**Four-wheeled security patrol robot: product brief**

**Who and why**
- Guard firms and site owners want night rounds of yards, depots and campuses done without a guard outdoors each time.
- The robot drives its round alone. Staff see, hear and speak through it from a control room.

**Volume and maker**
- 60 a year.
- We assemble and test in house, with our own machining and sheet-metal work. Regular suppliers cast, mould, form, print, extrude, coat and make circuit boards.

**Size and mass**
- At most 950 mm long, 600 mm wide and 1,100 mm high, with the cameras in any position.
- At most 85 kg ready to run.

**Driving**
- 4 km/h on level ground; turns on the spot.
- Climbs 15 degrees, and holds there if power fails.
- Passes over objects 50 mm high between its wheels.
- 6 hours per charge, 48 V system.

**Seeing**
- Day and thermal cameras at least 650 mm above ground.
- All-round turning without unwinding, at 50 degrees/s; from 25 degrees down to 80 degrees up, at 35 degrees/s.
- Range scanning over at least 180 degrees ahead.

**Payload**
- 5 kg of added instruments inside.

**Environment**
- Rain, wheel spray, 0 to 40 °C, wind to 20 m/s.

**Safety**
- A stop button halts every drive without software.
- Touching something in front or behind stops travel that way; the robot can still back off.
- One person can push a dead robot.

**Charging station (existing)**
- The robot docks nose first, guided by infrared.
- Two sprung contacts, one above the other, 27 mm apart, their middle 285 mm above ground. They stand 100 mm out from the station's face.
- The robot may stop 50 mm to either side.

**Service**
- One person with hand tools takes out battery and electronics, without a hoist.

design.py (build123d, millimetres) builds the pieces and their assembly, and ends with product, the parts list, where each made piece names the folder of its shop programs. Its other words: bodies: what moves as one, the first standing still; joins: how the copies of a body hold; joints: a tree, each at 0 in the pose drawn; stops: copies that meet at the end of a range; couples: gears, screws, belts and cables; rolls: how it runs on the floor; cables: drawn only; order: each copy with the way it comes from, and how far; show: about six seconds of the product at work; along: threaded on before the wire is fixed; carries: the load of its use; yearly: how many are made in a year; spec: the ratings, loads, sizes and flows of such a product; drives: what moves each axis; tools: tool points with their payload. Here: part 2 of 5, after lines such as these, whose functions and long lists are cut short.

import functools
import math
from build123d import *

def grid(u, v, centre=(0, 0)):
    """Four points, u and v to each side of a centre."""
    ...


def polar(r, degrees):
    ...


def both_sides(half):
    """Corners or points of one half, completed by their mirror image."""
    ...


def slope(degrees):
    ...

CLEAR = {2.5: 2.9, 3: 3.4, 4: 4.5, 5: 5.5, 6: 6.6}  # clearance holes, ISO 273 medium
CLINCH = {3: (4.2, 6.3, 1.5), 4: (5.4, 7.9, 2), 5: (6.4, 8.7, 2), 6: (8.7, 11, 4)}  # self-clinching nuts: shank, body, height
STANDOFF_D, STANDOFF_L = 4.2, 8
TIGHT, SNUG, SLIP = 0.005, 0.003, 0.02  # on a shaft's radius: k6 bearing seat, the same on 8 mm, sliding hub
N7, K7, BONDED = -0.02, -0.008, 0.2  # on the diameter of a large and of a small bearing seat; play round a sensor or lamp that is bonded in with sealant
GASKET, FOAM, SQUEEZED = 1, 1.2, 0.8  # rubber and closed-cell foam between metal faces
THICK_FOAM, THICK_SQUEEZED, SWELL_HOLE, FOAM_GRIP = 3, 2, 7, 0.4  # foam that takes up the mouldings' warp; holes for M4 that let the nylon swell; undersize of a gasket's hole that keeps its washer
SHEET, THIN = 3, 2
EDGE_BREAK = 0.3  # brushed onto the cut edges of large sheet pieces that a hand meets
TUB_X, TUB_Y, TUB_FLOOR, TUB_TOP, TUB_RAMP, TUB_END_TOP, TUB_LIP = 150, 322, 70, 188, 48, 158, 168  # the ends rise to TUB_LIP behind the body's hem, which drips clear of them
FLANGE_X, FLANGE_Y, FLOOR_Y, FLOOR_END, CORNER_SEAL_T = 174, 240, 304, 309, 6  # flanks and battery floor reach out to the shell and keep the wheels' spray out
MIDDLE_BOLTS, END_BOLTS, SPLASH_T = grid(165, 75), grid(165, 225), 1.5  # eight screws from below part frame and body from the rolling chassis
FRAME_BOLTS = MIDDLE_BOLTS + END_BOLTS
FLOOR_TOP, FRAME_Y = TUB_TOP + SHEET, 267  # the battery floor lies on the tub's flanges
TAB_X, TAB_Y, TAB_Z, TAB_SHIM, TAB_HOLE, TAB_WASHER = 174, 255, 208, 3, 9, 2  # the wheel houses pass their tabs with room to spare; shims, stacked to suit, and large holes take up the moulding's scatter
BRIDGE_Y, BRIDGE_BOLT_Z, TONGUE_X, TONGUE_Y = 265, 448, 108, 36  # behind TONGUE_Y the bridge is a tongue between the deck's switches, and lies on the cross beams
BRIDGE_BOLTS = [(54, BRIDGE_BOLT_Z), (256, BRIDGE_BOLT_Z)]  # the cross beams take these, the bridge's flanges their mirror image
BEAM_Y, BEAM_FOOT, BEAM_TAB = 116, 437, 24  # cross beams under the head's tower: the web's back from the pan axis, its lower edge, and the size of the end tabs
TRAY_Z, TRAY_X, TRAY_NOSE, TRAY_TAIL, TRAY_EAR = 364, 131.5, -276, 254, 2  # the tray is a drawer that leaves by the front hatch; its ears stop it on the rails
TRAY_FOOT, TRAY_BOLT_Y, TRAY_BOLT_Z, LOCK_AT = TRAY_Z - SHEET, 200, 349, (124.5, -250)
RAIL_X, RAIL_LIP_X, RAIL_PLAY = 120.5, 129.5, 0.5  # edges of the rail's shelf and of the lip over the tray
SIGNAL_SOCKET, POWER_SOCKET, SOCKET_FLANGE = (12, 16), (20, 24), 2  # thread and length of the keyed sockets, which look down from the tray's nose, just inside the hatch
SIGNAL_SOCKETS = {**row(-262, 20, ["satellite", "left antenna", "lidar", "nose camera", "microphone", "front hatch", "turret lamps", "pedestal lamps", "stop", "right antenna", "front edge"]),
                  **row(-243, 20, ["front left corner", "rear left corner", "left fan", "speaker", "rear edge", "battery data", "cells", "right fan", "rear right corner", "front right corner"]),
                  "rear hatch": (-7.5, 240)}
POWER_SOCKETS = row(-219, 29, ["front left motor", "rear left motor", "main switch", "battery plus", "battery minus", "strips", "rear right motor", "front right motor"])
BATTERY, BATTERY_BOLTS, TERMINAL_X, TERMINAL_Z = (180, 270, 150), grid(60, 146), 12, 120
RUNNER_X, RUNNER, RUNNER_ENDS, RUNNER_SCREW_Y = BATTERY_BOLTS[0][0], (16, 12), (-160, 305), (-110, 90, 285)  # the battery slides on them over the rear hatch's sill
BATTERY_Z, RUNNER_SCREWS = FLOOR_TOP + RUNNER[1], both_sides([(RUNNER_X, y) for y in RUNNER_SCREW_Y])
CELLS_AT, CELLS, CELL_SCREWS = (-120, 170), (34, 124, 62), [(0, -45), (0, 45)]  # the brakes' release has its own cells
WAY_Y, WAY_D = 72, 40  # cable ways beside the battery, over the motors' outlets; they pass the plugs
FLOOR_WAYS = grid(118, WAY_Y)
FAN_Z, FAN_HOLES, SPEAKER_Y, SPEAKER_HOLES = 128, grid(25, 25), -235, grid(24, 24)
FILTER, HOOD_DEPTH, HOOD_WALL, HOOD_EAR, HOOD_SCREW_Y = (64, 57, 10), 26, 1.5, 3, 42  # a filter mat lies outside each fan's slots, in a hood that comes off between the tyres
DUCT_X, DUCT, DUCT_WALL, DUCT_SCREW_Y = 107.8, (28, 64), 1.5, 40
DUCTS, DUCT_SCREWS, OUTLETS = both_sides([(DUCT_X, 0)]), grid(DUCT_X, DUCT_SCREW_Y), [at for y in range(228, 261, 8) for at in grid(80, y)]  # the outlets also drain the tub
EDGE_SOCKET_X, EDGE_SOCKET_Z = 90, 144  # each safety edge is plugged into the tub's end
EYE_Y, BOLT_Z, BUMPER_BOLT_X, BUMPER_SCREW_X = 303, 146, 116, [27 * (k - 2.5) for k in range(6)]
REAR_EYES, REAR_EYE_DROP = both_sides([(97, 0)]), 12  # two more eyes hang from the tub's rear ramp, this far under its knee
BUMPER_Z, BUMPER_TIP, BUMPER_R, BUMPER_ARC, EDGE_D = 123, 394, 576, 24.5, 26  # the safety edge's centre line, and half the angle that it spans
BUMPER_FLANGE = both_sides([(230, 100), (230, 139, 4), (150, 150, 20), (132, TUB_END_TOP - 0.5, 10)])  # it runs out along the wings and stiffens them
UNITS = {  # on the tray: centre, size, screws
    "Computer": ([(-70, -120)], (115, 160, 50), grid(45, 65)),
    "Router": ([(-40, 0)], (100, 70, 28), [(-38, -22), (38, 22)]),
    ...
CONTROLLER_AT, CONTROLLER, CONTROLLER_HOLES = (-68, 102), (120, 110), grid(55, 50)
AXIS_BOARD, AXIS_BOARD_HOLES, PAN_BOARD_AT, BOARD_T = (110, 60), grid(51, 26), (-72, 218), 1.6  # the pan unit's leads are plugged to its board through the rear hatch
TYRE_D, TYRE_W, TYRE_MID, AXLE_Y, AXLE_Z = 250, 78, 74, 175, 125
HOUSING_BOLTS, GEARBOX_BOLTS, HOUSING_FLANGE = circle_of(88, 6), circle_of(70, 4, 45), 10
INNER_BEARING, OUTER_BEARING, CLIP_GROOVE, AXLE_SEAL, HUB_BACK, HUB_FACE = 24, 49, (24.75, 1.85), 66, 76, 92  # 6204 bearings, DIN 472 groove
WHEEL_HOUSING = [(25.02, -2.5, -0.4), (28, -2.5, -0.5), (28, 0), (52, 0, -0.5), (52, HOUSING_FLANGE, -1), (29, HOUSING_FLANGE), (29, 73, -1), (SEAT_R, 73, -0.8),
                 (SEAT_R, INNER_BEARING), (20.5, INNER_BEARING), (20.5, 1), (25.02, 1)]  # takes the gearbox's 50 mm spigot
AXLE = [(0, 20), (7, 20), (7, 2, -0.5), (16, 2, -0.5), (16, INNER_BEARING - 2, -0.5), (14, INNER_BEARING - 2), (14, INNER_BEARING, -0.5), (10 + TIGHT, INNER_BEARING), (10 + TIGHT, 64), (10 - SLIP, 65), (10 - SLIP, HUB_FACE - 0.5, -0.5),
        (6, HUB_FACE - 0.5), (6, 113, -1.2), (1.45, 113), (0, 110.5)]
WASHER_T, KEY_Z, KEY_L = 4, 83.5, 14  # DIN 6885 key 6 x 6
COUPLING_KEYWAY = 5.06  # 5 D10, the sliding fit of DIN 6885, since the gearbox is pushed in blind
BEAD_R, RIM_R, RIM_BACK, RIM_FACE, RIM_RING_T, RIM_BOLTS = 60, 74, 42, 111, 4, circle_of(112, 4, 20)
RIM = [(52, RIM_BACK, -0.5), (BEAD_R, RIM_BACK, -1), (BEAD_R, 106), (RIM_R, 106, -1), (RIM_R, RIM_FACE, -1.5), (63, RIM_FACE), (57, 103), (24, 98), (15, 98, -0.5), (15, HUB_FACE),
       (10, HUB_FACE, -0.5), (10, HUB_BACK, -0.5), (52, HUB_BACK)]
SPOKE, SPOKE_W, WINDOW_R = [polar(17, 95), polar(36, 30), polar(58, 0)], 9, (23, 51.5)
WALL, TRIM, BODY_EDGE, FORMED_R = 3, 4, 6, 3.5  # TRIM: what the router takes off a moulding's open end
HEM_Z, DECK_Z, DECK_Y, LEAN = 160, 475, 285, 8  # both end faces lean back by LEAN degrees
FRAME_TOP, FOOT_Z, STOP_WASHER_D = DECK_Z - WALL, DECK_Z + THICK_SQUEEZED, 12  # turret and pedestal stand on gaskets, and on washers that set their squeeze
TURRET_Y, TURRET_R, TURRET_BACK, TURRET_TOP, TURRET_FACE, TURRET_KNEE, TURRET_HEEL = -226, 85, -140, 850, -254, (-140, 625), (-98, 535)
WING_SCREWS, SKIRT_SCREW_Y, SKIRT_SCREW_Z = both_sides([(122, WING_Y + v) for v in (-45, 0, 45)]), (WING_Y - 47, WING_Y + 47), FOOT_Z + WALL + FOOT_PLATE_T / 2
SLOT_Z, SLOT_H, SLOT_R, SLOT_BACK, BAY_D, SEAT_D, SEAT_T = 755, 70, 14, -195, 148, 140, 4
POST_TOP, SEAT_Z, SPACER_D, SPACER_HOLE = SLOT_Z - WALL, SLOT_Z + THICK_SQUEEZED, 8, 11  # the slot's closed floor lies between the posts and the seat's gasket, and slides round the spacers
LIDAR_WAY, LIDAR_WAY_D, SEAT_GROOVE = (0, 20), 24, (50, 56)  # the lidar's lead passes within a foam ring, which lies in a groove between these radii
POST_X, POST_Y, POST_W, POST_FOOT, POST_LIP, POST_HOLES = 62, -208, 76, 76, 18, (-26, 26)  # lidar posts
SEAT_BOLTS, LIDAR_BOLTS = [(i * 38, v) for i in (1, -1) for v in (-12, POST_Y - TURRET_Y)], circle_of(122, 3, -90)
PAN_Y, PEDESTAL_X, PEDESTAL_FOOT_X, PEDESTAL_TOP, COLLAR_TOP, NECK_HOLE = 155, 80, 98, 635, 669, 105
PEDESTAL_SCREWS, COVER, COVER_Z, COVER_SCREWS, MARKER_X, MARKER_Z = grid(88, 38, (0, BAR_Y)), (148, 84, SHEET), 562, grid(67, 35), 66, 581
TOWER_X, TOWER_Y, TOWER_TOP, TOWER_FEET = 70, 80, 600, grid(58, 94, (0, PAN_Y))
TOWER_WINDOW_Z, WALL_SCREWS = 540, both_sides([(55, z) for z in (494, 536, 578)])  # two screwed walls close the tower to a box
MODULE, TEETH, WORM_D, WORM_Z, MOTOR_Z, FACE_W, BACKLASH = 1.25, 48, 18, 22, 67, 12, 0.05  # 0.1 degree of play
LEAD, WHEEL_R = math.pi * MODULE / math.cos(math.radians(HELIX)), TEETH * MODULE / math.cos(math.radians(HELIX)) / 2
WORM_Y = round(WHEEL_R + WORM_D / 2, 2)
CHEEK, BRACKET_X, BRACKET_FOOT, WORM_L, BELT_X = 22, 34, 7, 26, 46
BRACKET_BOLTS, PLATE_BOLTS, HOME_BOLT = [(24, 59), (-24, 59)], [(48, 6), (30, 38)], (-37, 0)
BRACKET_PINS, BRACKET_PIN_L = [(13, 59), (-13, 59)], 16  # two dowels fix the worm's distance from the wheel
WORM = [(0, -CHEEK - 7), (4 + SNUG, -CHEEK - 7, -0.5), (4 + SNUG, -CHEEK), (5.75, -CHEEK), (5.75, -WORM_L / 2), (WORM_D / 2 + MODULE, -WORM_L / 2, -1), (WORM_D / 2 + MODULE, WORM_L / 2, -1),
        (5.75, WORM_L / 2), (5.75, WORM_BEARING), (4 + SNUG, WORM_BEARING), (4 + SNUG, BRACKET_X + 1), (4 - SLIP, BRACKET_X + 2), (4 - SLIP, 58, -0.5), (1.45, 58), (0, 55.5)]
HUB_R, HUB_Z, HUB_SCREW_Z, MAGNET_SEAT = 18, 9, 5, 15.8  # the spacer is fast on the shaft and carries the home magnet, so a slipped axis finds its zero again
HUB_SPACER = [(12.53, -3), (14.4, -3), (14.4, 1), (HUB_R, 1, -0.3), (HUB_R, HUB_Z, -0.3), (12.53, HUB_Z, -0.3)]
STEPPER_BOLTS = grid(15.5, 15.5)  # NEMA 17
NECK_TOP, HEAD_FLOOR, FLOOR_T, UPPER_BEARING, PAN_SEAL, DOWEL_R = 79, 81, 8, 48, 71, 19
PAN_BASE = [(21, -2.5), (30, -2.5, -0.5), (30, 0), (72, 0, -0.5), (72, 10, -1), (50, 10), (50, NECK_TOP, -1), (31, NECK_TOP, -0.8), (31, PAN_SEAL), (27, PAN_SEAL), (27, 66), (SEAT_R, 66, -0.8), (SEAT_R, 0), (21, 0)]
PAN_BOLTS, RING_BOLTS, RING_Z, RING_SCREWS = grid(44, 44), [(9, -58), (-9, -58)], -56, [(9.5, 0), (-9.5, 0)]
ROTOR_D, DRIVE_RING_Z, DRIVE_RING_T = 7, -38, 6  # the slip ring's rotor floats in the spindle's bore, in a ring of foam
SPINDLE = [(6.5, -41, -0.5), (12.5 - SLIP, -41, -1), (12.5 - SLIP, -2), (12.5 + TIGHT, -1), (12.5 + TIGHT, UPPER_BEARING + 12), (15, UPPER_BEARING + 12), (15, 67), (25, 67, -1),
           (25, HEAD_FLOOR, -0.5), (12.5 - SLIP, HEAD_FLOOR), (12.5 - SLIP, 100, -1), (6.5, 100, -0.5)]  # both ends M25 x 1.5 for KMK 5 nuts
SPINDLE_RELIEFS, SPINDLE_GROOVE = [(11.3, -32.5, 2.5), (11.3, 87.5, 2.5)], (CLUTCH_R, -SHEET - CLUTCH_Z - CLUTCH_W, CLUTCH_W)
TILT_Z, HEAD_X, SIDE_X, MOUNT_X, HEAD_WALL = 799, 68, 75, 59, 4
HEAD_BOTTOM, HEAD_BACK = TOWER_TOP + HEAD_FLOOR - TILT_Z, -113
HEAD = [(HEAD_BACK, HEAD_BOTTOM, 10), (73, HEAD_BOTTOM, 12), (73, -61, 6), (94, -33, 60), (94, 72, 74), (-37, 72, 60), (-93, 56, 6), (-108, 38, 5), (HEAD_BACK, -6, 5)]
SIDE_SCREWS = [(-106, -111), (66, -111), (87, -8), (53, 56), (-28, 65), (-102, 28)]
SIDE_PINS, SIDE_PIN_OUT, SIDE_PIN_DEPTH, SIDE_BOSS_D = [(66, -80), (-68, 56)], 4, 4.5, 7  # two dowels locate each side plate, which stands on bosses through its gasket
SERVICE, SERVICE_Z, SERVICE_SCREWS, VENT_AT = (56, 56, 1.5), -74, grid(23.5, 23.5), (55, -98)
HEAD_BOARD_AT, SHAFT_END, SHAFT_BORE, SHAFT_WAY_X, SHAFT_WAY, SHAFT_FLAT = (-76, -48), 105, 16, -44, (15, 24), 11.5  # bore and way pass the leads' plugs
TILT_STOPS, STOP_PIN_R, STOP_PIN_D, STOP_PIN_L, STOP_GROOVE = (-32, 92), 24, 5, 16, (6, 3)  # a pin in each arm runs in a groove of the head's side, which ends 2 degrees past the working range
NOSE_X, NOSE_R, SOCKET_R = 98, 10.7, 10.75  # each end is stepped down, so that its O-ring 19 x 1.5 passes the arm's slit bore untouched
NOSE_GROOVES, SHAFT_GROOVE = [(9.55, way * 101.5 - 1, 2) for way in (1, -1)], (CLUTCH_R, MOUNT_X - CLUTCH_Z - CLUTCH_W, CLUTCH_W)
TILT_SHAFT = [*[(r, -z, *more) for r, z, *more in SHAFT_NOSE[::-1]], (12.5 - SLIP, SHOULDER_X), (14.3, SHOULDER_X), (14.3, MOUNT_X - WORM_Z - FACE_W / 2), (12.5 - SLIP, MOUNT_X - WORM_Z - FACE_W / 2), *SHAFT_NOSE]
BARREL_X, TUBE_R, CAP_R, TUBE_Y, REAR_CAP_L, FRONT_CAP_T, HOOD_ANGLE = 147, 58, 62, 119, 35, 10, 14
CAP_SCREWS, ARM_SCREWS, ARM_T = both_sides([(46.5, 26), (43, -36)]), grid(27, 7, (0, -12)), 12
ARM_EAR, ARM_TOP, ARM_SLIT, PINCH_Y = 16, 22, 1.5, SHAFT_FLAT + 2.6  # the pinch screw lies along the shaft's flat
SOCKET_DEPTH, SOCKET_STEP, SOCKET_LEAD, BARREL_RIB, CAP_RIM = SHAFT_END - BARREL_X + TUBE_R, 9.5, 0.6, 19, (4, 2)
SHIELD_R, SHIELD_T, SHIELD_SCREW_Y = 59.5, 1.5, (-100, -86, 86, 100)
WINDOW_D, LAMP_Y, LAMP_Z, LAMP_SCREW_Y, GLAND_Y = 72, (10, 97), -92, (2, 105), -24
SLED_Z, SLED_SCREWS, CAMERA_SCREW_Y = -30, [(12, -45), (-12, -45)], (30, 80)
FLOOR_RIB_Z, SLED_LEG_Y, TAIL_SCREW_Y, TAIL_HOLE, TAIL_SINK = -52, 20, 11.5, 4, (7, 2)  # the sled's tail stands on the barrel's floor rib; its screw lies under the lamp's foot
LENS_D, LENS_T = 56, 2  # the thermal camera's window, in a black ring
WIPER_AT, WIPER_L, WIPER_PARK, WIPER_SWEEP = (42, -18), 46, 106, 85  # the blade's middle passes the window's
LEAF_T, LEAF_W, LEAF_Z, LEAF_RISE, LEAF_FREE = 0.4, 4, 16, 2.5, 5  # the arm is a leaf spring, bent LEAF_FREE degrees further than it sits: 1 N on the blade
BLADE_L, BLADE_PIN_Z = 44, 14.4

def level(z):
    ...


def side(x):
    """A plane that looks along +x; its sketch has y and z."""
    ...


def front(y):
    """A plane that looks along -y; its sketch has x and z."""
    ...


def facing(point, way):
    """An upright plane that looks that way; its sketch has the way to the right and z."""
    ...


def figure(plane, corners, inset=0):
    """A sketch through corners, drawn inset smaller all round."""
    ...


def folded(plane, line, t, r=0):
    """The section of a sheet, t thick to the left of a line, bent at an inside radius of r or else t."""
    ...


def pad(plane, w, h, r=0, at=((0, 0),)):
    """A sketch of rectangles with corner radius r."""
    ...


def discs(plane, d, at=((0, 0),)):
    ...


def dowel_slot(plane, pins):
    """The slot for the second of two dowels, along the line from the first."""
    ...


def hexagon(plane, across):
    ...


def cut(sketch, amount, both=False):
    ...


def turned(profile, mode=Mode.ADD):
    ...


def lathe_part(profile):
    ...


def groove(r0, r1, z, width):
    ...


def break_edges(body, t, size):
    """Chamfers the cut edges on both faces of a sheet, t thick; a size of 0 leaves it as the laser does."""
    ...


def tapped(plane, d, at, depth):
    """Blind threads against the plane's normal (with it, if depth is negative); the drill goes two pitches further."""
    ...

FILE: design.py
# ================================================================ chassis: laser-cut and bent sheet
def rear_ramp():
    return Plane((0, TUB_Y - REAR_EYE_DROP, TUB_FLOOR + TUB_RAMP - REAR_EYE_DROP), x_dir=(1, 0, 0), z_dir=(0, 1, -1))


def make_tub(edge_break=EDGE_BREAK):
    toe, knee = TUB_Y - TUB_RAMP, TUB_FLOOR + TUB_RAMP
    with BuildPart() as tub:  # angles tie its corners
        extrude(folded(front(0), both_sides([(-FLANGE_X, TUB_TOP - SHEET), (-TUB_X, TUB_TOP - SHEET), (-TUB_X, TUB_FLOOR)]), SHEET), TUB_Y, both=True)
        flank = [(toe - 8, 60), (toe - 8, TUB_FLOOR + 9), (toe + 6, TUB_FLOOR + 9), (TUB_Y - 2, knee + 1), (TUB_Y - 2, TUB_END_TOP), (FLOOR_END + 5, TUB_END_TOP), (FLOOR_END + 4, 181.5),
                 (FLANGE_Y + 4, 181.5), (FLANGE_Y + 4, 178), (FLANGE_Y, 178), (FLANGE_Y, 200)]
        extrude(figure(side(0), both_sides(flank)), 200, both=True, mode=Mode.INTERSECT)
        ends = folded(side(0), both_sides([(-TUB_Y, TUB_LIP), (-TUB_Y, knee), (-toe, TUB_FLOOR)]), SHEET)
        extrude(ends, TUB_X - 10, both=True)
        extrude(ends & figure(side(0), both_sides([(toe + 4, TUB_FLOOR + 24), (toe + 24, TUB_FLOOR + 4), (TUB_Y + 10, TUB_FLOOR + 4), (TUB_Y + 10, TUB_TOP)])), TUB_X - SHEET - 0.5, both=True)
        cut(pad(level(TUB_FLOOR), 60, 4, 2, OUTLETS), SHEET)
        cut(pad(level(TUB_FLOOR), 34, 4, 2, [(0, SPEAKER_Y + 8 * k) for k in range(-2, 3)]), SHEET)
        break_edges(tub, SHEET, edge_break)
        for y in (-AXLE_Y, AXLE_Y):
            for d, points in ((56.3, [(0, 0)]), (CLEAR[6], HOUSING_BOLTS), (CLEAR[5], GEARBOX_BOLTS)):
                cut(discs(side(0), d, [(y + u, AXLE_Z + v) for u, v in points]), TUB_X, both=True)
        cut(discs(side(0), CLEAR[6], both_sides([(EYE_Y, BOLT_Z)])), TUB_X, both=True)
        cut(discs(rear_ramp(), CLEAR[6], REAR_EYES), -SHEET)
        cut(discs(side(0), CLINCH[4][0], both_sides([(HOOD_SCREW_Y, FAN_Z)])), TUB_X, both=True)
        cut(discs(side(0), 4, [(u, FAN_Z + v) for u, v in FAN_HOLES]), TUB_X, both=True)
        cut(pad(side(0), 38, 5, 2.5, [(0, FAN_Z + 9 * k) for k in range(-2, 3)]), TUB_X, both=True)
        cut(discs(level(TUB_FLOOR), 4, [(u, SPEAKER_Y + v) for u, v in SPEAKER_HOLES]), SHEET)
        cut(discs(level(TUB_TOP), CLEAR[5], FRAME_BOLTS), -SHEET)
        cut(discs(front(0), CLEAR[6], both_sides([(BUMPER_BOLT_X, BOLT_Z)])), TUB_Y, both=True)
        cut(discs(front(0), CLINCH[4][0], [(x, BOLT_Z) for x in BUMPER_SCREW_X]), TUB_Y, both=True)
        for way in (1, -1):
            cut(discs(front(0), SIGNAL_SOCKET[0] + 0.2, [(way * EDGE_SOCKET_X, EDGE_SOCKET_Z)]), -way * TUB_Y)
    return tub.part


def make_corner_angle():
    """Passes a knock on the bumper into the tub's flank; the origin lies in the tub's corner."""
    with BuildPart() as angle:
        extrude(folded(level(0), [(0, -26), (0, 0), (-42, 0)], SHEET), 11, both=True)
        cut(discs(side(0), CLEAR[6], [(EYE_Y - TUB_Y + SHEET, 0)]), -SHEET)
        cut(discs(front(0), CLINCH[6][0], [(BUMPER_BOLT_X - TUB_X + SHEET, 0)]), SHEET)
    return angle.part


def make_splash_plate():
    """Hangs under the tub's flange and shuts the fender between the wheels."""
    top, shelf = TUB_TOP - SHEET - SPLASH_T, HEM_Z + 2
    with BuildPart() as plate:
        extrude(folded(front(0), [(157, top), (FLANGE_X - SPLASH_T, top), (FLANGE_X - SPLASH_T, shelf), (254, shelf)], SPLASH_T), 84, both=True)
        cut(pad(level(shelf), 200, 50, 0, [(200, 69), (200, -69)]), 4)
        cut(discs(level(top), CLEAR[5], MIDDLE_BOLTS[:2]), SPLASH_T)
    return plate.part


def make_inlet_hood():
    """Presses a filter mat on a fan's slots with three ribs, and is open only below. z = 0 lies on the tub's flank."""
    w, h, t = FILTER
    with BuildPart() as hood:
        extrude(pad(level(0), w + 2 * HOOD_WALL, h + 2 * HOOD_WALL, 2), HOOD_DEPTH)
        extrude(pad(level(0), 2 * HOOD_SCREW_Y + 12, 16, 4), HOOD_EAR)
        cut(pad(level(0), w, h), HOOD_DEPTH - HOOD_WALL)
        cut(pad(level(t), w, h, 0, [(0, -h / 2)]), HOOD_DEPTH - HOOD_WALL - t)
        extrude(pad(level(t - 1), HOOD_WALL, h, 0, [(k * w / 4, 0) for k in (-1, 0, 1)]), HOOD_DEPTH - t)
        cut(discs(level(0), CLEAR[4], both_sides([(HOOD_SCREW_Y, 0)])), HOOD_EAR)
    return hood.part


def make_air_duct():
    """Takes a fan's air up past the battery, through the tray, to the electronics."""
    (w, length), foot, top = DUCT, FAN_Z - 32, TRAY_FOOT - SHEET - 0.5
    with BuildPart() as duct:
        extrude(pad(level(foot), w, length, 3), top - foot)
        extrude(pad(level(FLOOR_TOP), w + 6, 2 * DUCT_SCREW_Y + 12, 5), 3)
        cut(pad(level(foot + DUCT_WALL), w - 2 * DUCT_WALL, length - 2 * DUCT_WALL, 1.5), top - foot)
        cut(discs(side(0), 57, [(0, FAN_Z)]), w)
        cut(discs(level(FLOOR_TOP), CLEAR[4], [(0, way * DUCT_SCREW_Y) for way in (1, -1)]), 3)
    return duct.part


def make_tab_shim():
    """Slips down over its screw, between tab and wheel house."""
    with BuildPart() as shim:
        extrude(pad(level(0), 22, 26, 3, [(0, 3)]) - pad(level(0), 6, 26, 3, [(0, -10)]), TAB_SHIM)
    return shim.part


def make_corner_seal():
    """Stuck into a fender's tip; it comes down on the battery floor's corner."""
    with BuildPart() as seal:
        extrude(figure(level(0), [(140, 288), (180, 288), (256, 291), (256, 314.5, 5), (140, 314.5)]), CORNER_SEAL_T / 2, both=True)
    return seal.part


def cell_screws():
    return [(CELLS_AT[0] + u, CELLS_AT[1] + v) for u, v in CELL_SCREWS]


def make_battery_floor():
    with BuildPart() as floor:
        extrude(pad(level(TUB_TOP), 2 * FLANGE_X, 2 * FLANGE_Y - 2, 3), SHEET)
        extrude(pad(level(TUB_TOP), 2 * TUB_X + 30, 2 * FLOOR_Y), SHEET)
        extrude(pad(level(TUB_TOP), 2 * FLANGE_X, 33, 3, [(0, way * (FLOOR_Y - 16.5)) for way in (1, -1)]), SHEET)
        extrude(pad(level(TUB_TOP), 2 * TUB_X - 8, 2 * FLOOR_END, 3), SHEET)
        tabs = both_sides([(-TAB_X, TAB_Z + 11), (-TAB_X, TUB_TOP)])
        for y in (-TAB_Y, TAB_Y):
            extrude(folded(front(y), tabs, SHEET), FRAME_Y - TAB_Y, both=True)
        cut(discs(side(0), CLINCH[5][0], both_sides([(TAB_Y, TAB_Z)])), TAB_X, both=True)
        cut(discs(level(TUB_TOP), CLEAR[5], FRAME_BOLTS), SHEET)
        cut(discs(level(TUB_TOP), CLEAR[5], RUNNER_SCREWS) + discs(level(TUB_TOP), CLEAR[4], cell_screws()), SHEET)
        cut(discs(level(TUB_TOP), WAY_D, FLOOR_WAYS) + discs(level(TUB_TOP), CLINCH[4][0], DUCT_SCREWS), SHEET)
        cut(pad(level(TUB_TOP), DUCT[0] + 1, DUCT[1] + 1, 3, DUCTS), SHEET)
    return floor.part


def runner_section():
    return pad(front(0), *RUNNER, 0, [(0, RUNNER[1] / 2)])


def runner_threads():
    return [(5, RUNNER_SCREW_Y), (6, [y for _, y in BATTERY_BOLTS[:2]])]


def make_battery_runner():
    with BuildPart() as runner:
        for y in RUNNER_ENDS:
            extrude(runner_section(), -y)
        for d, places in runner_threads():
            cut(discs(level(0), d, [(0, y) for y in places]), RUNNER[1])
    return runner.part


def make_frame_side():
    with BuildPart() as wall:
        extrude(folded(front(0), [(FLANGE_X, FLOOR_TOP + SHEET), (TUB_X, FLOOR_TOP + SHEET), (TUB_X, BRIDGE_BOLT_Z + 12)], SHEET), BRIDGE_Y, both=True)
        cut(pad(side(0), 60, 100, 0, both_sides([(FLANGE_Y + 29, FLOOR_TOP)])), 200)
        cut(pad(side(0), 170, 95, 20, both_sides([(105, 272)])) + pad(side(0), 120, 36, 15, both_sides([(140, 400)])), 200)
        cut(discs(side(0), CLEAR[4], both_sides([(TRAY_BOLT_Y, TRAY_BOLT_Z)])) + discs(side(0), CLEAR[5], both_sides(BRIDGE_BOLTS)), 200)
        cut(discs(level(FLOOR_TOP), CLINCH[5][0], FRAME_BOLTS), SHEET)
    return wall.part


def make_bridge():
    """Spans the frame's sides under the deck, and carries both towers."""
    with BuildPart() as bridge:
        extrude(folded(front(TONGUE_Y), both_sides([(TUB_X - SHEET, BRIDGE_BOLT_Z - 12), (TUB_X - SHEET, FRAME_TOP)]), SHEET), TONGUE_Y + BRIDGE_Y)
        extrude(figure(level(FRAME_TOP), both_sides([(TONGUE_X + 20, 0), (TONGUE_X + 20, TONGUE_Y), (TONGUE_X, TONGUE_Y, 15), (TONGUE_X, PAN_Y + BEAM_Y, 6)])), -SHEET)
        cut(discs(side(0), CLINCH[5][0], [(-y, z) for y, z in BRIDGE_BOLTS]), 200, both=True)
        cut(discs(level(FRAME_TOP), CLINCH[5][0], grid(POST_FOOT, POST_HOLES[1], (0, POST_Y))) + discs(level(FRAME_TOP), CLEAR[5], TOWER_FEET), -SHEET)
        cut(discs(level(FRAME_TOP), CLINCH[4][0], WING_SCREWS + PEDESTAL_SCREWS), -SHEET)
        cut(pad(level(FRAME_TOP), 96, 66, 12, [(0, POST_Y)]), -SHEET)
        cut(pad(level(FRAME_TOP), 110, 130, 15, [(0, PAN_Y), (0, -50)]), -SHEET)
    return bridge.part


def make_cross_beam():
    """Takes two feet of the head's tower straight to the frame's sides; drawn behind the pan axis, which is its origin."""
    top, end = FRAME_TOP - SHEET, TUB_X - SHEET
    with BuildPart() as beam:
        extrude(folded(side(0), [(BEAM_Y, BEAM_FOOT), (BEAM_Y, top), (TOWER_Y + 4, top)], SHEET), TONGUE_X, both=True)
        extrude(folded(level(BEAM_FOOT), both_sides([(end, BEAM_Y - BEAM_TAB), (end, BEAM_Y)]), SHEET), BEAM_TAB)
        cut(discs(level(top), CLINCH[5][0], [(x, y - PAN_Y) for x, y in TOWER_FEET if y > PAN_Y]), -SHEET)
        cut(discs(side(0), CLINCH[5][0], [(BRIDGE_BOLTS[1][0] - PAN_Y, BRIDGE_BOLT_Z)]), end, both=True)
    return beam.part


def unit_screws():
    return [(x + u, y + v) for centres, _, screws in UNITS.values() for x, y in centres for u, v in screws]


def board_posts():
    return [(x + u, y + v) for (x, y), holes in ((CONTROLLER_AT, CONTROLLER_HOLES), (PAN_BOARD_AT, AXIS_BOARD_HOLES)) for u, v in holes]


def make_tray():
    """A flat drawer that carries all the electronics and the sockets of every lead that leaves them."""
    outline = [(TRAY_X + TRAY_EAR, TRAY_NOSE, 3), (TRAY_X + TRAY_EAR, -BRIDGE_Y), (TRAY_X, -BRIDGE_Y), (TRAY_X, TRAY_TAIL, -4)]
    with BuildPart() as tray:
        extrude(figure(level(TRAY_FOOT), both_sides(outline)), SHEET)
        for d, points in ((CLINCH[4][0], both_sides([LOCK_AT])), (CLEAR[4], unit_screws()), (STANDOFF_D, board_posts()),
                          (SIGNAL_SOCKET[0] + 0.2, SIGNAL_SOCKETS.values()), (POWER_SOCKET[0] + 0.2, POWER_SOCKETS.values())):
            cut(discs(level(TRAY_Z), d, points), -SHEET)
        cut(pad(level(TRAY_Z), DUCT[0] - 2 * DUCT_WALL, DUCT[1] - 2 * DUCT_WALL, 3, DUCTS), -SHEET)
    return tray.part


def rail_section():
    """A leg on the frame's side, a shelf under the tray, and a rib whose lip keeps the drawn-out tray from tipping."""
    wall, under, rib, lip = TUB_X - SHEET, TRAY_FOOT - SHEET, TRAY_X + RAIL_PLAY, TRAY_Z + RAIL_PLAY
    return figure(front(0), [(wall, TRAY_BOLT_Z - 9), (wall, TRAY_FOOT), (rib + THIN, TRAY_FOOT), (rib + THIN, lip + THIN), (RAIL_LIP_X, lip + THIN), (RAIL_LIP_X, lip), (rib, lip), (rib, TRAY_FOOT),
                             (RAIL_X, TRAY_FOOT), (RAIL_X, under), (wall - SHEET, under), (wall - SHEET, TRAY_BOLT_Z - 9)])


def rail_holes():
    """Both ends are alike, so that one rail serves both sides."""
    return [(side(TUB_X - SHEET), CLINCH[4][0], both_sides([(TRAY_BOLT_Y, TRAY_BOLT_Z)]), SHEET), (level(TRAY_FOOT), CLEAR[4], [(LOCK_AT[0], way * LOCK_AT[1]) for way in (1, -1)], SHEET)]


def make_tray_rail():
    with BuildPart() as rail:
        extrude(rail_section(), BRIDGE_Y, both=True)
        for face, d, points, depth in rail_holes():
            cut(discs(face, d, points), -depth)
    return rail.part


def make_lidar_post():
    """Its head backs the turret's floor under the seat's gasket; of its three holes, each side uses the front two."""
    x, y = SEAT_BOLTS[0]
    with BuildPart() as post:
        extrude(folded(front(0), [(POST_FOOT + 10, FRAME_TOP + SHEET), (POST_X, FRAME_TOP + SHEET), (POST_X, POST_TOP), (POST_LIP, POST_TOP)], SHEET), POST_W / 2, both=True)
        cut(discs(level(FRAME_TOP), CLEAR[5], [(POST_FOOT, v) for v in POST_HOLES]), SHEET)
        cut(discs(level(POST_TOP), CLINCH[4][0], [(x, way * (TURRET_Y + y - POST_Y)) for way in (1, 0, -1)]), -SHEET)
        cut(pad(side(POST_X), 36, 60, 12, [(0, 700)]), -SHEET)
    return post.part


def make_seat_seal():
    """Closes the slot's floor round the lead and the four spacers."""
    with BuildPart() as seal:
        extrude(pad(level(0), 102, 64, 18, [(0, 8)]), THICK_FOAM)
        cut(discs(level(0), SPACER_D, SEAT_BOLTS) + discs(level(0), LIDAR_WAY_D, [LIDAR_WAY]), THICK_FOAM)
    return seal.part


def seat_groove(plane, inset=0):
    return discs(plane, 2 * (SEAT_GROOVE[1] - inset)) - discs(plane, 2 * (SEAT_GROOVE[0] + inset))


def make_lidar_seat():
    with BuildPart() as seat:
        extrude(discs(level(0), SEAT_D), SEAT_T)
        cut(discs(level(0), LIDAR_WAY_D, [LIDAR_WAY]) + discs(level(0), 3, LIDAR_BOLTS), SEAT_T)
        cut(seat_groove(level(SEAT_T)), -THICK_SQUEEZED)
        with Locations(level(SEAT_T)), Locations(*SEAT_BOLTS):
            CounterSinkHole(CLEAR[4] / 2, 4.6, counter_sink_angle=90)
    return seat.part


def make_lidar_seal():
    with BuildPart() as seal:
        extrude(seat_groove(level(0), 0.5), THICK_FOAM)
    return seal.part


def make_head_tower():
    with BuildPart() as tower:
        extrude(folded(side(0), both_sides([(TOWER_Y + 22, FRAME_TOP + SHEET), (TOWER_Y, FRAME_TOP + SHEET), (TOWER_Y, TOWER_TOP)]), SHEET), TOWER_X, both=True)
        cut(discs(level(FRAME_TOP), CLEAR[5], [(x, y - PAN_Y) for x, y in TOWER_FEET]), SHEET)
        for d, points in ((60.3, [(0, 0)]), (CLEAR[6], PAN_BOLTS), (CLEAR[5], BRACKET_BOLTS), (CLEAR[4], BRACKET_PINS), (CLEAR[3], [*RING_BOLTS, (-HOME_BOLT[0], 0)])):
            cut(discs(level(TOWER_TOP), d, points), -SHEET)
        cut(pad(front(0), 70, 64, 12, [(0, TOWER_WINDOW_Z)]) + discs(front(0), CLEAR[4], WALL_SCREWS), TOWER_Y, both=True)
    return tower.part


def make_tower_wall():
    """Stands between the tower's legs, and keeps the head from nodding."""
    leg, lip, foot = TOWER_Y - SHEET, WALL_SCREWS[0][0] - 10, FRAME_TOP + 8
    with BuildPart() as wall:
        extrude(folded(level(foot), [(lip, -leg), (TOWER_X, -leg), (TOWER_X, leg), (lip, leg)], SHEET), TOWER_TOP - 8 - foot)
        cut(discs(front(0), CLINCH[4][0], WALL_SCREWS[:3]), leg, both=True)
    return wall.part


def make_bumper_plate(edge_break=EDGE_BREAK):
    """Drawn at the rear; its rim enters the safety edge's slot."""
    centre, rim, shelf, half = BUMPER_TIP - BUMPER_R, BUMPER_R - 7, BUMPER_Z - SHEET / 2, BUMPER_FLANGE[0][0]
    tip = (half, centre + math.sqrt(rim ** 2 - half ** 2))
    with BuildPart() as plate:
        extrude(folded(side(0), [(TUB_Y, TUB_END_TOP), (TUB_Y, shelf), (TUB_Y + 10, shelf)], SHEET), half, both=True)
        extrude(figure(front(0), BUMPER_FLANGE), -400, mode=Mode.INTERSECT)
        with BuildSketch(level(shelf)):
            with BuildLine():
                Polyline(both_sides([tip, (half, TUB_Y + 9)]))
                ThreePointArc(tip, (0, centre + rim), (-half, tip[1]))
            make_face()
        extrude(amount=SHEET)
        break_edges(plate, SHEET, edge_break)
        cut(discs(front(TUB_Y), CLEAR[6], both_sides([(BUMPER_BOLT_X, BOLT_Z)])), -SHEET)
        cut(discs(front(TUB_Y), CLEAR[4], [(x, BOLT_Z) for x in BUMPER_SCREW_X]), -SHEET)
        cut(discs(front(TUB_Y), SIGNAL_SOCKET[0] + 6, [(EDGE_SOCKET_X, EDGE_SOCKET_Z)]), -SHEET)
    return plate.part


EDGE_CAP = [(0, -10), (5, -10, -1), (5, 0), (EDGE_D / 2, 0, -0.5), (EDGE_D / 2, 20, -3), (0, 20)]


def make_edge_cap():
    with BuildPart() as cap:
        turned(EDGE_CAP)
    return cap.part


# ================================================================ wheel unit
def make_wheel_housing():
    with BuildPart() as housing:
        turned(WHEEL_HOUSING)
        groove(20, CLIP_GROOVE[0], OUTER_BEARING + 14, CLIP_GROOVE[1])
        cut(discs(level(0), 6, HOUSING_BOLTS), HOUSING_FLANGE)
        cut(discs(level(0), CLEAR[5], GEARBOX_BOLTS), HOUSING_FLANGE)
    return housing.part


def key_outline(x, play=0):
    return pad(side(x), 6 + play, KEY_L + play, 3 + play / 2, [(0, KEY_Z)])


def coupling_keyway():
    """For the gearbox's DIN 6885 key, 5 wide."""
    return pad(level(2), 11.4, COUPLING_KEYWAY, 2.1, [(5.7, 0)])


def make_axle():
    with BuildPart() as axle:
        turned(AXLE)
        cut(key_outline(6.5), 5)
        cut(coupling_keyway(), 16)
    return axle.part


def sleeve(bore, outside, length):
    return [(bore / 2 + 0.03, 0, -0.3), (outside / 2, 0, -0.5), (outside / 2, length, -0.5), (bore / 2 + 0.03, length, -0.3)]

AXLE_SPACER, SEAL_SLEEVE, PAN_SPACER = sleeve(20, 26, OUTER_BEARING - INNER_BEARING - 14), sleeve(20, 25, HUB_BACK - OUTER_BEARING - 14), sleeve(25, 31, UPPER_BEARING - 12)


def make_axle_spacer():
    with BuildPart() as spacer:
        turned(AXLE_SPACER)
    return spacer.part


def make_seal_sleeve():
    with BuildPart() as spacer:
        turned(SEAL_SLEEVE)
    return spacer.part


def rim_windows():
    with BuildSketch(level(HUB_BACK)) as windows:
        Circle(WINDOW_R[1])
        Circle(WINDOW_R[0], mode=Mode.SUBTRACT)
        with PolarLocations(0, 3):
            SlotArc(Edge.make_three_point_arc(*SPOKE), SPOKE_W, mode=Mode.SUBTRACT)
        fillet(windows.vertices().filter_by(lambda v: v.X < WINDOW_R[1] - 1e-3 and abs(v.Y) > 1e-6), 4.2)
    return windows.sketch


def make_rim():
    with BuildPart() as rim:
        turned(RIM)
        cut(rim_windows(), RIM_FACE - HUB_BACK)
        cut(pad(level(HUB_BACK), 12.8, 6, 0, [(6.4, 0)]), HUB_FACE - HUB_BACK)  # DIN 6885 keyway
        tapped(level(RIM_BACK), 4, RIM_BOLTS, -10)
    return rim.part


def make_rim_ring():
    with BuildPart() as ring:  # the rim's inner flange, which comes off for the tyre
        extrude(discs(level(0), 2 * RIM_R) - discs(level(0), 98), RIM_RING_T)
        cut(discs(level(0), CLEAR[4], RIM_BOLTS), RIM_RING_T)
    return ring.part


def make_wheel_washer():
    with BuildPart() as washer:  # thick, since it bridges the hub's bore
        extrude(discs(level(0), 28) - discs(level(0), 13), WASHER_T)
    return washer.part


# ================================================================ worm drive
def make_worm_bracket():
    with BuildPart() as bracket:
        extrude(pad(level(0), 2 * BRACKET_X, 41, 0, [(0, 45.5)]), BRACKET_FOOT)
        extrude(pad(level(0), BRACKET_X - CHEEK, 29, 0, both_sides([((BRACKET_X + CHEEK) / 2, 39.5)])), 44)
        cut(discs(side(-CHEEK - 7), 22 + K7, [(WORM_Y, WORM_Z)]), 70)  # 608 bearings
        cut(discs(side(-BRACKET_X), 18, [(WORM_Y, WORM_Z)]), 10)
        cut(discs(level(0), CLEAR[5], BRACKET_BOLTS) + discs(level(0), 4, BRACKET_PINS[:1]) + dowel_slot(level(0), BRACKET_PINS), BRACKET_FOOT)
        tapped(side(BRACKET_X), 4, PLATE_BOLTS, 8)
    return bracket.part


def make_motor_plate():
    """Lies on the bracket's end, and keeps the worm's bearing in; its slots tension the belt."""
    with BuildPart() as plate:
        extrude(pad(level(0), 44, 90, 3, [(WORM_Y, 45.5)]), SHEET)
        cut(discs(level(0), 18, [(WORM_Y, WORM_Z)]), SHEET)
        cut(discs(level(0), CLEAR[4], PLATE_BOLTS), SHEET)
        cut(pad(level(0), 22.4, 24.4, 11.2, [(WORM_Y, MOTOR_Z)]), SHEET)
        cut(pad(level(0), CLEAR[3], 5.4, 1.7, [(WORM_Y + u, MOTOR_Z + v) for u, v in STEPPER_BOLTS]), SHEET)
    return plate.part


def worm_gap(r):
    """Width of the worm's groove at a radius."""
    return LEAD / 2 + 2 * (r - WORM_D / 2) * slope(20)


def make_worm():
    root, top = WORM_D / 2 - 1.25 * MODULE, WORM_D / 2 + MODULE + 0.2
    with BuildPart() as turn:
        sweep(figure(Plane.XZ, [(root, -worm_gap(root) / 2), (top, -worm_gap(top) / 2), (top, worm_gap(top) / 2), (root, worm_gap(root) / 2)]), Edge.make_helix(LEAD, LEAD, WORM_D / 2), is_frenet=True)
    with BuildPart() as worm:
        turned(WORM)
        for k in range(-4, 4):
            add(turn.part.moved(Location((0, 0, k * LEAD))), mode=Mode.SUBTRACT)
        cut(pad(side(3.5), 8, 8, 0, [(0, BELT_X + 8.5)]), 2)
    return worm.part


def make_hub_spacer():
    """A collar between the worm wheel's hub and the bearing's inner ring."""
    with BuildPart() as spacer:
        turned(HUB_SPACER)
        cut(discs(front(0), 4, [(0, HUB_SCREW_Z)]), HUB_R)
        cut(discs(side(-MAGNET_SEAT), 4.1, [(0, HUB_SCREW_Z)]), -3)
    return spacer.part


# ================================================================ pan axis
def make_pan_base():
    with BuildPart() as base:
        turned(PAN_BASE)
        groove(20, CLIP_GROOVE[0], UPPER_BEARING + 12, CLIP_GROOVE[1])
        cut(discs(level(0), 6, PAN_BOLTS), 10)
        cut(discs(level(0), 5, BRACKET_BOLTS) + discs(level(0), 4, BRACKET_PINS), 10)
        cut(discs(level(0), 3, RING_BOLTS), 10)
        tapped(level(0), 3, [(-HOME_BOLT[0], 0)], -7)
    return base.part


def make_pan_spindle():
    with BuildPart() as spindle:
        turned(SPINDLE)
        for r, z, width in [*SPINDLE_RELIEFS, SPINDLE_GROOVE]:
            groove(r, 13, z, width)
        cut(pad(front(-SHAFT_FLAT), 14, 8, 0, [(0, -SHEET - HUB_SCREW_Z)]), 2)
        cut(discs(level(HEAD_FLOOR), 4, [(0, DOWEL_R)]), -7)
    return spindle.part


def make_pan_spacer():
    with BuildPart() as spacer:
        turned(PAN_SPACER)
    return spacer.part


def make_ring_bracket():
    with BuildPart() as bracket:  # keeps the slip ring's stator still
        extrude(folded(side(0), [(-65, -2 * SHEET), (-45, -2 * SHEET), (-45, RING_Z), (14, RING_Z)], SHEET), 16, both=True)
        cut(discs(level(-SHEET), CLEAR[3], RING_BOLTS), -SHEET)
        cut(discs(level(RING_Z), 13.4), SHEET)
        cut(discs(level(RING_Z), 2.5, RING_SCREWS), SHEET)
    return bracket.part


def make_drive_ring():
    """Turns the slip ring's rotor and lets it run off centre; it is slit to go round the leads."""
    with BuildPart() as ring:
        extrude(discs(level(0), 2 * SPINDLE[0][0] + 0.3) - discs(level(0), ROTOR_D - 0.3) - pad(level(0), 10, 0.5, 0, [(5, 0)]), DRIVE_RING_T)
    return ring.part


# ================================================================ head
def head_section(plane):
    """The housing's wall, with a rib for each side screw and dowel, and a thick floor round the spindle."""
    with BuildSketch() as room:
        add(figure(Plane.XY, HEAD, HEAD_WALL))
        add(discs(Plane.XY, 11, SIDE_SCREWS + SIDE_PINS), mode=Mode.SUBTRACT)
        add(figure(Plane.XY, both_sides([(38, HEAD_BOTTOM), (26, HEAD_BOTTOM + FLOOR_T, 5)])), mode=Mode.SUBTRACT)
    with BuildSketch(plane) as wall:
        add(figure(Plane.XY, HEAD))
        add(room.sketch, mode=Mode.SUBTRACT)
    return wall.sketch


def make_head_housing():
    with BuildPart() as housing:
        extrude(head_section(side(0)), HEAD_X, both=True)
        for way in (1, -1):
            tapped(side(way * HEAD_X), 4, SIDE_SCREWS, way * 10)
            cut(discs(side(way * HEAD_X), 4, SIDE_PINS), -way * 9)
        cut(discs(level(HEAD_BOTTOM), 25), FLOOR_T)
        cut(discs(level(HEAD_BOTTOM), 4, [(0, DOWEL_R)]), FLOOR_T)
        cut(pad(front(HEAD_BACK), 36, 36, 5, [(0, SERVICE_Z)]), -HEAD_WALL)
        cut(discs(front(HEAD_BACK), 2.5, [(u, SERVICE_Z + v) for u, v in SERVICE_SCREWS]), -HEAD_WALL)
        cut(discs(front(HEAD_BACK), 8, [VENT_AT]), -HEAD_WALL)
    return housing.part


def make_head_gasket():
    """Of foam, whose force is too small to bow the side plate between its screws."""
    with BuildPart() as gasket:
        extrude(head_section(level(0)), FOAM)
        cut(discs(level(0), SIDE_BOSS_D + 0.4, SIDE_SCREWS + SIDE_PINS), FOAM)
    return gasket.part


def stop_groove(plane):
    """Its ends meet the arm's pin at the tilt's stops."""
    play = math.degrees((STOP_GROOVE[0] - STOP_PIN_D) / 2 / STOP_PIN_R)
    low, high = TILT_STOPS[0] + play, TILT_STOPS[1] - play
    with BuildSketch(plane) as slot:
        SlotArc(Edge.make_three_point_arc(*[polar(STOP_PIN_R, tilt - 90) for tilt in (low, 0, high)]), STOP_GROOVE[0])
    return slot.sketch


def side_plate(hand):
    """Features that both side plates share: 6805 bearing, bosses, dowel hole and slot from inside, lip seal from outside."""
    inner = HEAD_X + SQUEEZED
    extrude(figure(side(hand * inner), HEAD), hand * (SIDE_X - inner))
    extrude(discs(side(hand * inner), 48), hand * (MOUNT_X - inner))
    extrude(discs(side(hand * inner), SIDE_BOSS_D, SIDE_SCREWS + SIDE_PINS), -hand * SQUEEZED)
    cut(discs(side(hand * HEAD_X), 4, SIDE_PINS[:1]) + dowel_slot(side(hand * HEAD_X), SIDE_PINS), hand * SIDE_PIN_DEPTH)
    for x, d in ((MOUNT_X + 10, 37 + N7), (SIDE_X, 33)):
        cut(discs(side(hand * MOUNT_X), d), hand * (x - MOUNT_X))
    cut(discs(side(hand * SIDE_X), 35), -hand * 4)
    cut(stop_groove(side(hand * SIDE_X)), -hand * STOP_GROOVE[1])
    cut(discs(side(hand * SIDE_X), CLEAR[4], SIDE_SCREWS), -hand * 8)
    cut(discs(side(hand * SIDE_X), 8.2, SIDE_SCREWS), -hand * 2.2)


def make_drive_side():
    """Carries the tilt's drive and its board, which are wired together on the bench."""
    bolts, pins = [[(u, -v) for u, v in points] for points in (BRACKET_BOLTS, BRACKET_PINS)]
    posts = [(HEAD_BOARD_AT[0] + v, HEAD_BOARD_AT[1] + u) for u, v in AXIS_BOARD_HOLES]
    with BuildPart() as plate:
        extrude(figure(side(MOUNT_X), [(-42, 8, 4), (-42, -8, 4), (-BRACKET_X, -20, 20), (-BRACKET_X, -66, 4), (BRACKET_X, -66, 4), (BRACKET_X, -20, 10), (0, 8, 4)]), HEAD_X + 1 - MOUNT_X)
        extrude(discs(side(MOUNT_X), 7, posts), HEAD_X + 1 - MOUNT_X)
        side_plate(1)
        tapped(side(MOUNT_X), 5, bolts, -10.5)
        tapped(side(MOUNT_X), 3, [HOME_BOLT, *posts], -8)
        cut(discs(side(MOUNT_X), 4, pins), BRACKET_PIN_L - BRACKET_FOOT + 1)
    return plate.part


def make_board_side():
    """The side from which the board's sockets are reached; it goes on when the leads are plugged."""
    with BuildPart() as plate:
        side_plate(-1)
    return plate.part


def make_service_plate():
    with BuildPart() as plate:
        extrude(pad(level(0), *SERVICE[:2], 3), SERVICE[2])
        cut(discs(level(0), CLEAR[2.5], SERVICE_SCREWS), SERVICE[2])
    return plate.part


def make_service_gasket():
    with BuildPart() as gasket:
        extrude(pad(level(0), *SERVICE[:2], 3) - pad(level(0), 36, 36, 5) - discs(level(0), CLEAR[2.5], SERVICE_SCREWS), FOAM)
    return gasket.part


def shaft_flats():
    """For the hub spacer's set screw and both barrel arms' pinch screws."""
    return [MOUNT_X - HUB_SCREW_Z, *[way * (BARREL_X - TUBE_R - ARM_T / 2) for way in (1, -1)]]


def shaft_way():
    return pad(side(0), *SHAFT_WAY, 6, [(0, SHAFT_WAY_X)])


def make_tilt_shaft():
    with BuildPart() as shaft:
        turned(TILT_SHAFT)
        for r, z, width in [*NOSE_GROOVES, SHAFT_GROOVE]:
            groove(r, 13, z, width)
        cut(pad(front(SHAFT_FLAT), 14, 8, 0, [(0, z) for z in shaft_flats()]), -2)
        cut(shaft_way(), -15)
    return shaft.part


def arm_outline():
    return figure(level(0), both_sides([(35, -31, 6), (35, 2, 4), (ARM_EAR, 2, 6.5), (ARM_EAR, ARM_TOP, 3)]))


def make_barrel_arm():
    """A slit clamp on the tilt shaft; z = 0 lies on the barrel."""
    with BuildPart() as arm:
        extrude(arm_outline(), ARM_T)
        turned([(0, 0), (13, 0), (12.5, 0.5), (12.5, ARM_T - 0.5), (13, ARM_T), (0, ARM_T)], Mode.SUBTRACT)
        cut(discs(level(0), STOP_PIN_D, [(0, -STOP_PIN_R)]), ARM_T)
        cut(discs(level(0), CLEAR[4], ARM_SCREWS), ARM_T)
        cut(discs(level(ARM_T), 8, ARM_SCREWS), -5)
        cut(discs(side(0), CLEAR[5], [(PINCH_Y, ARM_T / 2)]), ARM_EAR)
        cut(discs(side(0), 5, [(PINCH_Y, ARM_T / 2)]), -ARM_EAR)
        cut(pad(level(0), ARM_SLIT, ARM_TOP, 0, [(0, ARM_TOP / 2)]), ARM_T)
    return arm.part


def barrel_outline(plane, r):
    """Round above, with two chamfers and a flat below."""
    return figure(plane, both_sides([(36, -CAP_R, 8), (CAP_R, -33, 10), (CAP_R, CAP_R, CAP_R)]), CAP_R - r)


def tube_section(plane, hand):
    """One profile serves both barrels, turned end for end; its thick rib faces the head."""
    with BuildSketch() as room:
        add(barrel_outline(Plane.XY, TUBE_R - WALL))
        add(discs(Plane.XY, 8, CAP_SCREWS) + pad(Plane.XY, 8, 8, 0, [(u + math.copysign(4, u), v) for u, v in CAP_SCREWS]), mode=Mode.SUBTRACT)
        add(pad(Plane.XY, 2 * BARREL_RIB, 42, 4, [(-hand * TUBE_R, -5)]) + pad(Plane.XY, 22, 2 * (TUBE_R + FLOOR_RIB_Z), 2.5, [(0, -TUBE_R), (0, TUBE_R)]), mode=Mode.SUBTRACT)
    with BuildSketch(plane) as wall:
        add(barrel_outline(Plane.XY, TUBE_R))
        add(discs(Plane.XY, 2 * SHIELD_R) & pad(Plane.XY, 12, 10, 0, [(0, TUBE_R)]))  # the sunshield's seat
        add(room.sketch, mode=Mode.SUBTRACT)
    return wall.sketch


def barrel_tube(hand):
    with BuildPart() as tube:
        extrude(tube_section(front(0), hand), TUBE_Y, both=True)
        for way in (1, -1):
            tapped(front(-way * TUBE_Y), 3, CAP_SCREWS, way * 9)
        tapped(side(-hand * TUBE_R), 4, ARM_SCREWS, -hand * 11)
        with Locations(facing((-hand * TUBE_R, 0, 0), (hand, 0, 0))):
            add(lathe_part([(0, 0), (12.5, 0), (12.5, SOCKET_STEP), (SOCKET_R, SOCKET_STEP, -SOCKET_LEAD), (SOCKET_R, SOCKET_DEPTH), (0, SOCKET_DEPTH)]), mode=Mode.SUBTRACT)
        cut(discs(side(-hand * TUBE_R), SHAFT_BORE), hand * BARREL_RIB)
        cut(discs(level(SHIELD_R), 3, [(0, y) for y in SHIELD_SCREW_Y]), -10)
        cut(discs(level(-TUBE_R), 4, [(0, y) for y in LAMP_SCREW_Y]), 8)
        for d, depth in ((TAIL_HOLE, 8), TAIL_SINK):
            cut(discs(level(-TUBE_R), d, [(0, TAIL_SCREW_Y)]), depth)
        cut(discs(level(-TUBE_R), 12, [(0, GLAND_Y)]), 8)  # M12 x 1.5 gland
    return tube.part


def make_left_barrel():
    return barrel_tube(1)


def make_right_barrel():
    return barrel_tube(-1)


def make_barrel_gasket():
    with BuildPart() as gasket:
        extrude(barrel_outline(level(0), TUBE_R) - (barrel_outline(level(0), TUBE_R - 4) - discs(level(0), 9, CAP_SCREWS)), GASKET)
        cut(discs(level(0), CLEAR[3], CAP_SCREWS), GASKET)
    return gasket.part


SHIELD_NOTCH = (76, 24)  # clears the barrel arm: length, and height above the axis


def make_sunshield():
    with BuildPart() as shield:
        extrude(discs(front(0), 2 * (SHIELD_R + SHIELD_T)) - discs(front(0), 2 * SHIELD_R), TUBE_Y, both=True)
        split(bisect_by=level(0), keep=Keep.TOP)
        edge = polar(2 * SHIELD_R, math.degrees(math.asin(SHIELD_NOTCH[1] / SHIELD_R)))
        cut(figure(front(0), [(0, 0), (-edge[0], edge[1]), (-edge[0], -1)]), SHIELD_NOTCH[0] / 2, both=True)
        break_edges(shield, SHIELD_T, EDGE_BREAK)
        cut(discs(level(SHIELD_R - 1), CLEAR[3], [(0, y) for y in SHIELD_SCREW_Y]), 3)
    return shield.part


def make_rear_cap():
    """z = 0 lies on the gasket, +y is up."""
    with BuildPart() as cap:
        extrude(barrel_outline(level(0), CAP_R), REAR_CAP_L)
        extrude((discs(level(REAR_CAP_L), 2 * CAP_R) - discs(level(REAR_CAP_L), 2 * (CAP_R - CAP_RIM[0]))) & pad(level(REAR_CAP_L), 2 * CAP_R, CAP_R, 0, [(0, CAP_R / 2)]), CAP_RIM[1])
        cut(figure(level(0), both_sides([(33, -54, 7), (36, -28, 7), (54, -24, 7), (54, 15, 7), (39, 21, 7), (33, 43, 7), (0, 56, 40)])), REAR_CAP_L - 4)
        cut(discs(level(0), CLEAR[3], CAP_SCREWS), REAR_CAP_L)
        cut(discs(level(REAR_CAP_L), 6.2, CAP_SCREWS), -1.8)
    return cap.part


def hood_face():
    return Plane((0, -CAP_R, FRONT_CAP_T + 1), x_dir=(1, 0, 0), z_dir=(0, -slope(HOOD_ANGLE), 1))


def front_cap(wiper):
    """z = 0 lies on the gasket, +y is up; the hood stands round the window."""
    with BuildPart() as cap:
        extrude(barrel_outline(level(0), CAP_R), 50)
        split(bisect_by=hood_face(), keep=Keep.BOTTOM)
        cut(barrel_outline(level(FRONT_CAP_T), CAP_R - WALL), 40)
        cut(discs(level(0), WINDOW_D - 8), FRONT_CAP_T)
        cut(discs(level(FRONT_CAP_T), WINDOW_D + 0.2), -3)
        cut(discs(level(0), CLEAR[3], CAP_SCREWS), FRONT_CAP_T)
        tapped(level(0), 3, SLED_SCREWS, -7)
        if wiper:
            cut(discs(level(0), 8, [(-WIPER_AT[0], WIPER_AT[1])]), FRONT_CAP_T)
    return cap.part


def make_camera_cap():
    return front_cap(True)


def make_thermal_cap():
    return front_cap(False)


WINDOW_RING = [(LENS_D / 2 - 2, -3), (WINDOW_D / 2, -3), (WINDOW_D / 2, 0, -0.3), (LENS_D / 2 + 0.1, 0), (LENS_D / 2 + 0.1, -LENS_T), (LENS_D / 2 - 2, -LENS_T)]


def make_window_ring():
    with BuildPart() as ring:
        turned(WINDOW_RING)
    return ring.part


def make_camera_sled():
    """A bridge from the front cap to the barrel's floor rib."""
    face, foot = TUBE_Y + SQUEEZED, FLOOR_RIB_Z + THIN
    with BuildPart() as sled:
        extrude(folded(side(0), [(face, -50.5), (face, SLED_Z), (SLED_LEG_Y, SLED_Z), (SLED_LEG_Y, foot), (TAIL_SCREW_Y - 6.5, foot)], THIN), 20, both=True)
        cut(discs(front(face), CLEAR[3], SLED_SCREWS), THIN)
        cut(discs(level(SLED_Z), CLEAR[3], [(0, y) for y in CAMERA_SCREW_Y]), -THIN)
        cut(discs(level(foot), CLINCH[3][0], [(0, TAIL_SCREW_Y)]), -THIN)
    return sled.part


def make_wiper_arm():
    """A cranked leaf spring; the blade rocks on a pin between the ears at its tip."""
    top, bend, tip = LEAF_Z + LEAF_RISE, 4 * LEAF_T, WIPER_L + 4
    ear = LEAF_W / 2 + bend
    with BuildPart() as arm:
        extrude(folded(front(0), [(-5, LEAF_Z), (8, LEAF_Z), (14, top), (tip, top)], LEAF_T, bend), 5, both=True)
        extrude(figure(level(0), [(-5, -5, 4), (15, -5), (19, -LEAF_W / 2, 6), (tip, -LEAF_W / 2), (tip, LEAF_W / 2), (19, LEAF_W / 2, 6), (15, 5), (-5, 5, 4)]), 30, mode=Mode.INTERSECT)
        extrude(folded(side(WIPER_L), both_sides([(-ear, BLADE_PIN_Z - 2), (-ear, top)]), LEAF_T, bend), tip - WIPER_L, both=True)
        cut(discs(front(0), 1.7, [(WIPER_L, BLADE_PIN_Z)]), 5, both=True)
        cut(discs(level(LEAF_Z), 4.1) & pad(level(LEAF_Z), 5, 3.1), LEAF_T)
    return arm.part


# ================================================================ circuit boards
def board(size, holes):
    with BuildPart() as laminate:
        extrude(pad(level(0), *size, 3), BOARD_T)
        cut(discs(level(0), 3.2, holes), BOARD_T)
    return laminate.part


def make_controller_board():
    return board(CONTROLLER, CONTROLLER_HOLES)


def make_axis_board():
    return board(AXIS_BOARD, AXIS_BOARD_HOLES)


# ================================================================ standard and bought parts
def ring(bore, outside, z0, z1):
    return lathe_part([(bore / 2, z0), (outside / 2, z0), (outside / 2, z1), (bore / 2, z1)])


@functools.cache
def screw(standard, d, length):
    """The origin is the middle of the face that bears on the work."""
    r, point = d / 2, [(0, -length), (d / 2, -length, -0.12 * d)]
    profile, top = {
        "ISO4762": lambda: ([*point, (r, 0), ({2.5: 2.25, 3: 2.75, 4: 3.5, 5: 4.25, 6: 5}[d], 0), ({2.5: 2.25, 3: 2.75, 4: 3.5, 5: 4.25, 6: 5}[d], d, -0.1 * d), (0, d)], d),
        "ISO7380": lambda: ([*point, (r, 0), (0.95 * d - 0.45 * (d == 6), 0), (0.95 * d - 0.45 * (d == 6), 0.2 * d), (0.4 * d, 0.55 * d), (0, 0.55 * d)], 0.55 * d),
        "ISO10642": lambda: ([*point, (r, -0.62 * d), (1.12 * d, 0), (0, 0)], 0),
        "ISO4026": lambda: ([*point, (r, 0), (0, 0)], 0),
        "TAPPING": lambda: ([(0, -length), (0.1 * d, -length), (r, 0.8 * d - length), (r, 0), (0.95 * d, 0), (0.95 * d, 0.48 * d), (0.62 * d, 0.83 * d), (0, 0.83 * d)], 0.83 * d)}[standard]()
    with BuildPart() as part:
        turned(profile)
        cut(hexagon(level(top), (0.8 if standard == "ISO4762" else 0.5) * d), -0.45 * d)
    return part.part


def nut(d, across, height, collar=0):
    with BuildPart() as part:
        extrude(hexagon(level(0), across), height)
        if collar:
            extrude(discs(level(height), 0.9 * across), collar)
        cut(discs(level(0), d), height + collar)
    return part.part


def clinch_nut(d):
    shank, body, height = CLINCH[d]
    return lathe_part([(d / 2, -0.9), (shank / 2, -0.9), (shank / 2, 0), (body / 2, 0), (body / 2, height), (d / 2, height)])


def lock_nut():
    with BuildPart() as part:  # KMK 5, drawn at the major diameter of the spindle's 6g thread
        turned([(12.5 - SLIP, 0), (16, 0), (19, 1.5), (19, 9), (12.5 - SLIP, 9)])
        cut(pad(level(0), 4, 5, 0, [(19, 0), (-19, 0)]) + pad(level(0), 5, 4, 0, [(0, 19), (0, -19)]), 9)
    return part.part


def circlip():
    with BuildPart() as part:  # DIN 472, 47 x 1.75
        extrude(discs(level(0), 2 * CLIP_GROOVE[0]) - discs(level(0), 41.5) - pad(level(0), 20, 12, 0, [(20, 0)]), 1.75)
    return part.part


def lip_seal(bore, outside, width):
    return lathe_part([(bore / 2, width - 2), (bore / 2, width), (outside / 2, width), (outside / 2, 0), (outside / 2 - 1.5, 0), (outside / 2 - 1.5, width - 2)])


def axle_key():
    with BuildPart() as part:
        extrude(key_outline(6.5), 6)
    return part.part


def tyre():
    """Its bead is 3 mm wider than the rim, whose ring squeezes it to carry the torque."""
    r, half = TYRE_D / 2, TYRE_W / 2
    wall = [(BEAD_R - 0.5, 33.5), (RIM_R + 0.5, 33.5), (84, half, 14), (108, half, 25), (r - 2, 24, 16), (r, 0)]
    with BuildPart() as part:
        turned([*[(c[0], TYRE_MID + c[1], *c[2:]) for c in wall[:-1]], (r + 0.2, TYRE_MID, 60), *[(c[0], TYRE_MID - c[1], *c[2:]) for c in wall[-2::-1]]])
        for z in (-19, -8, 5, 16):
            groove(r - 4.5, r + 2, TYRE_MID + z, 3)
        with BuildSketch() as notches:
            with PolarLocations(r - 4, 48):
                Rectangle(12, 3)
        for way in (1, -1):
            cut(notches.sketch.moved(Location((0, 0, TYRE_MID + way * 30))), way * 10)
    return part.part
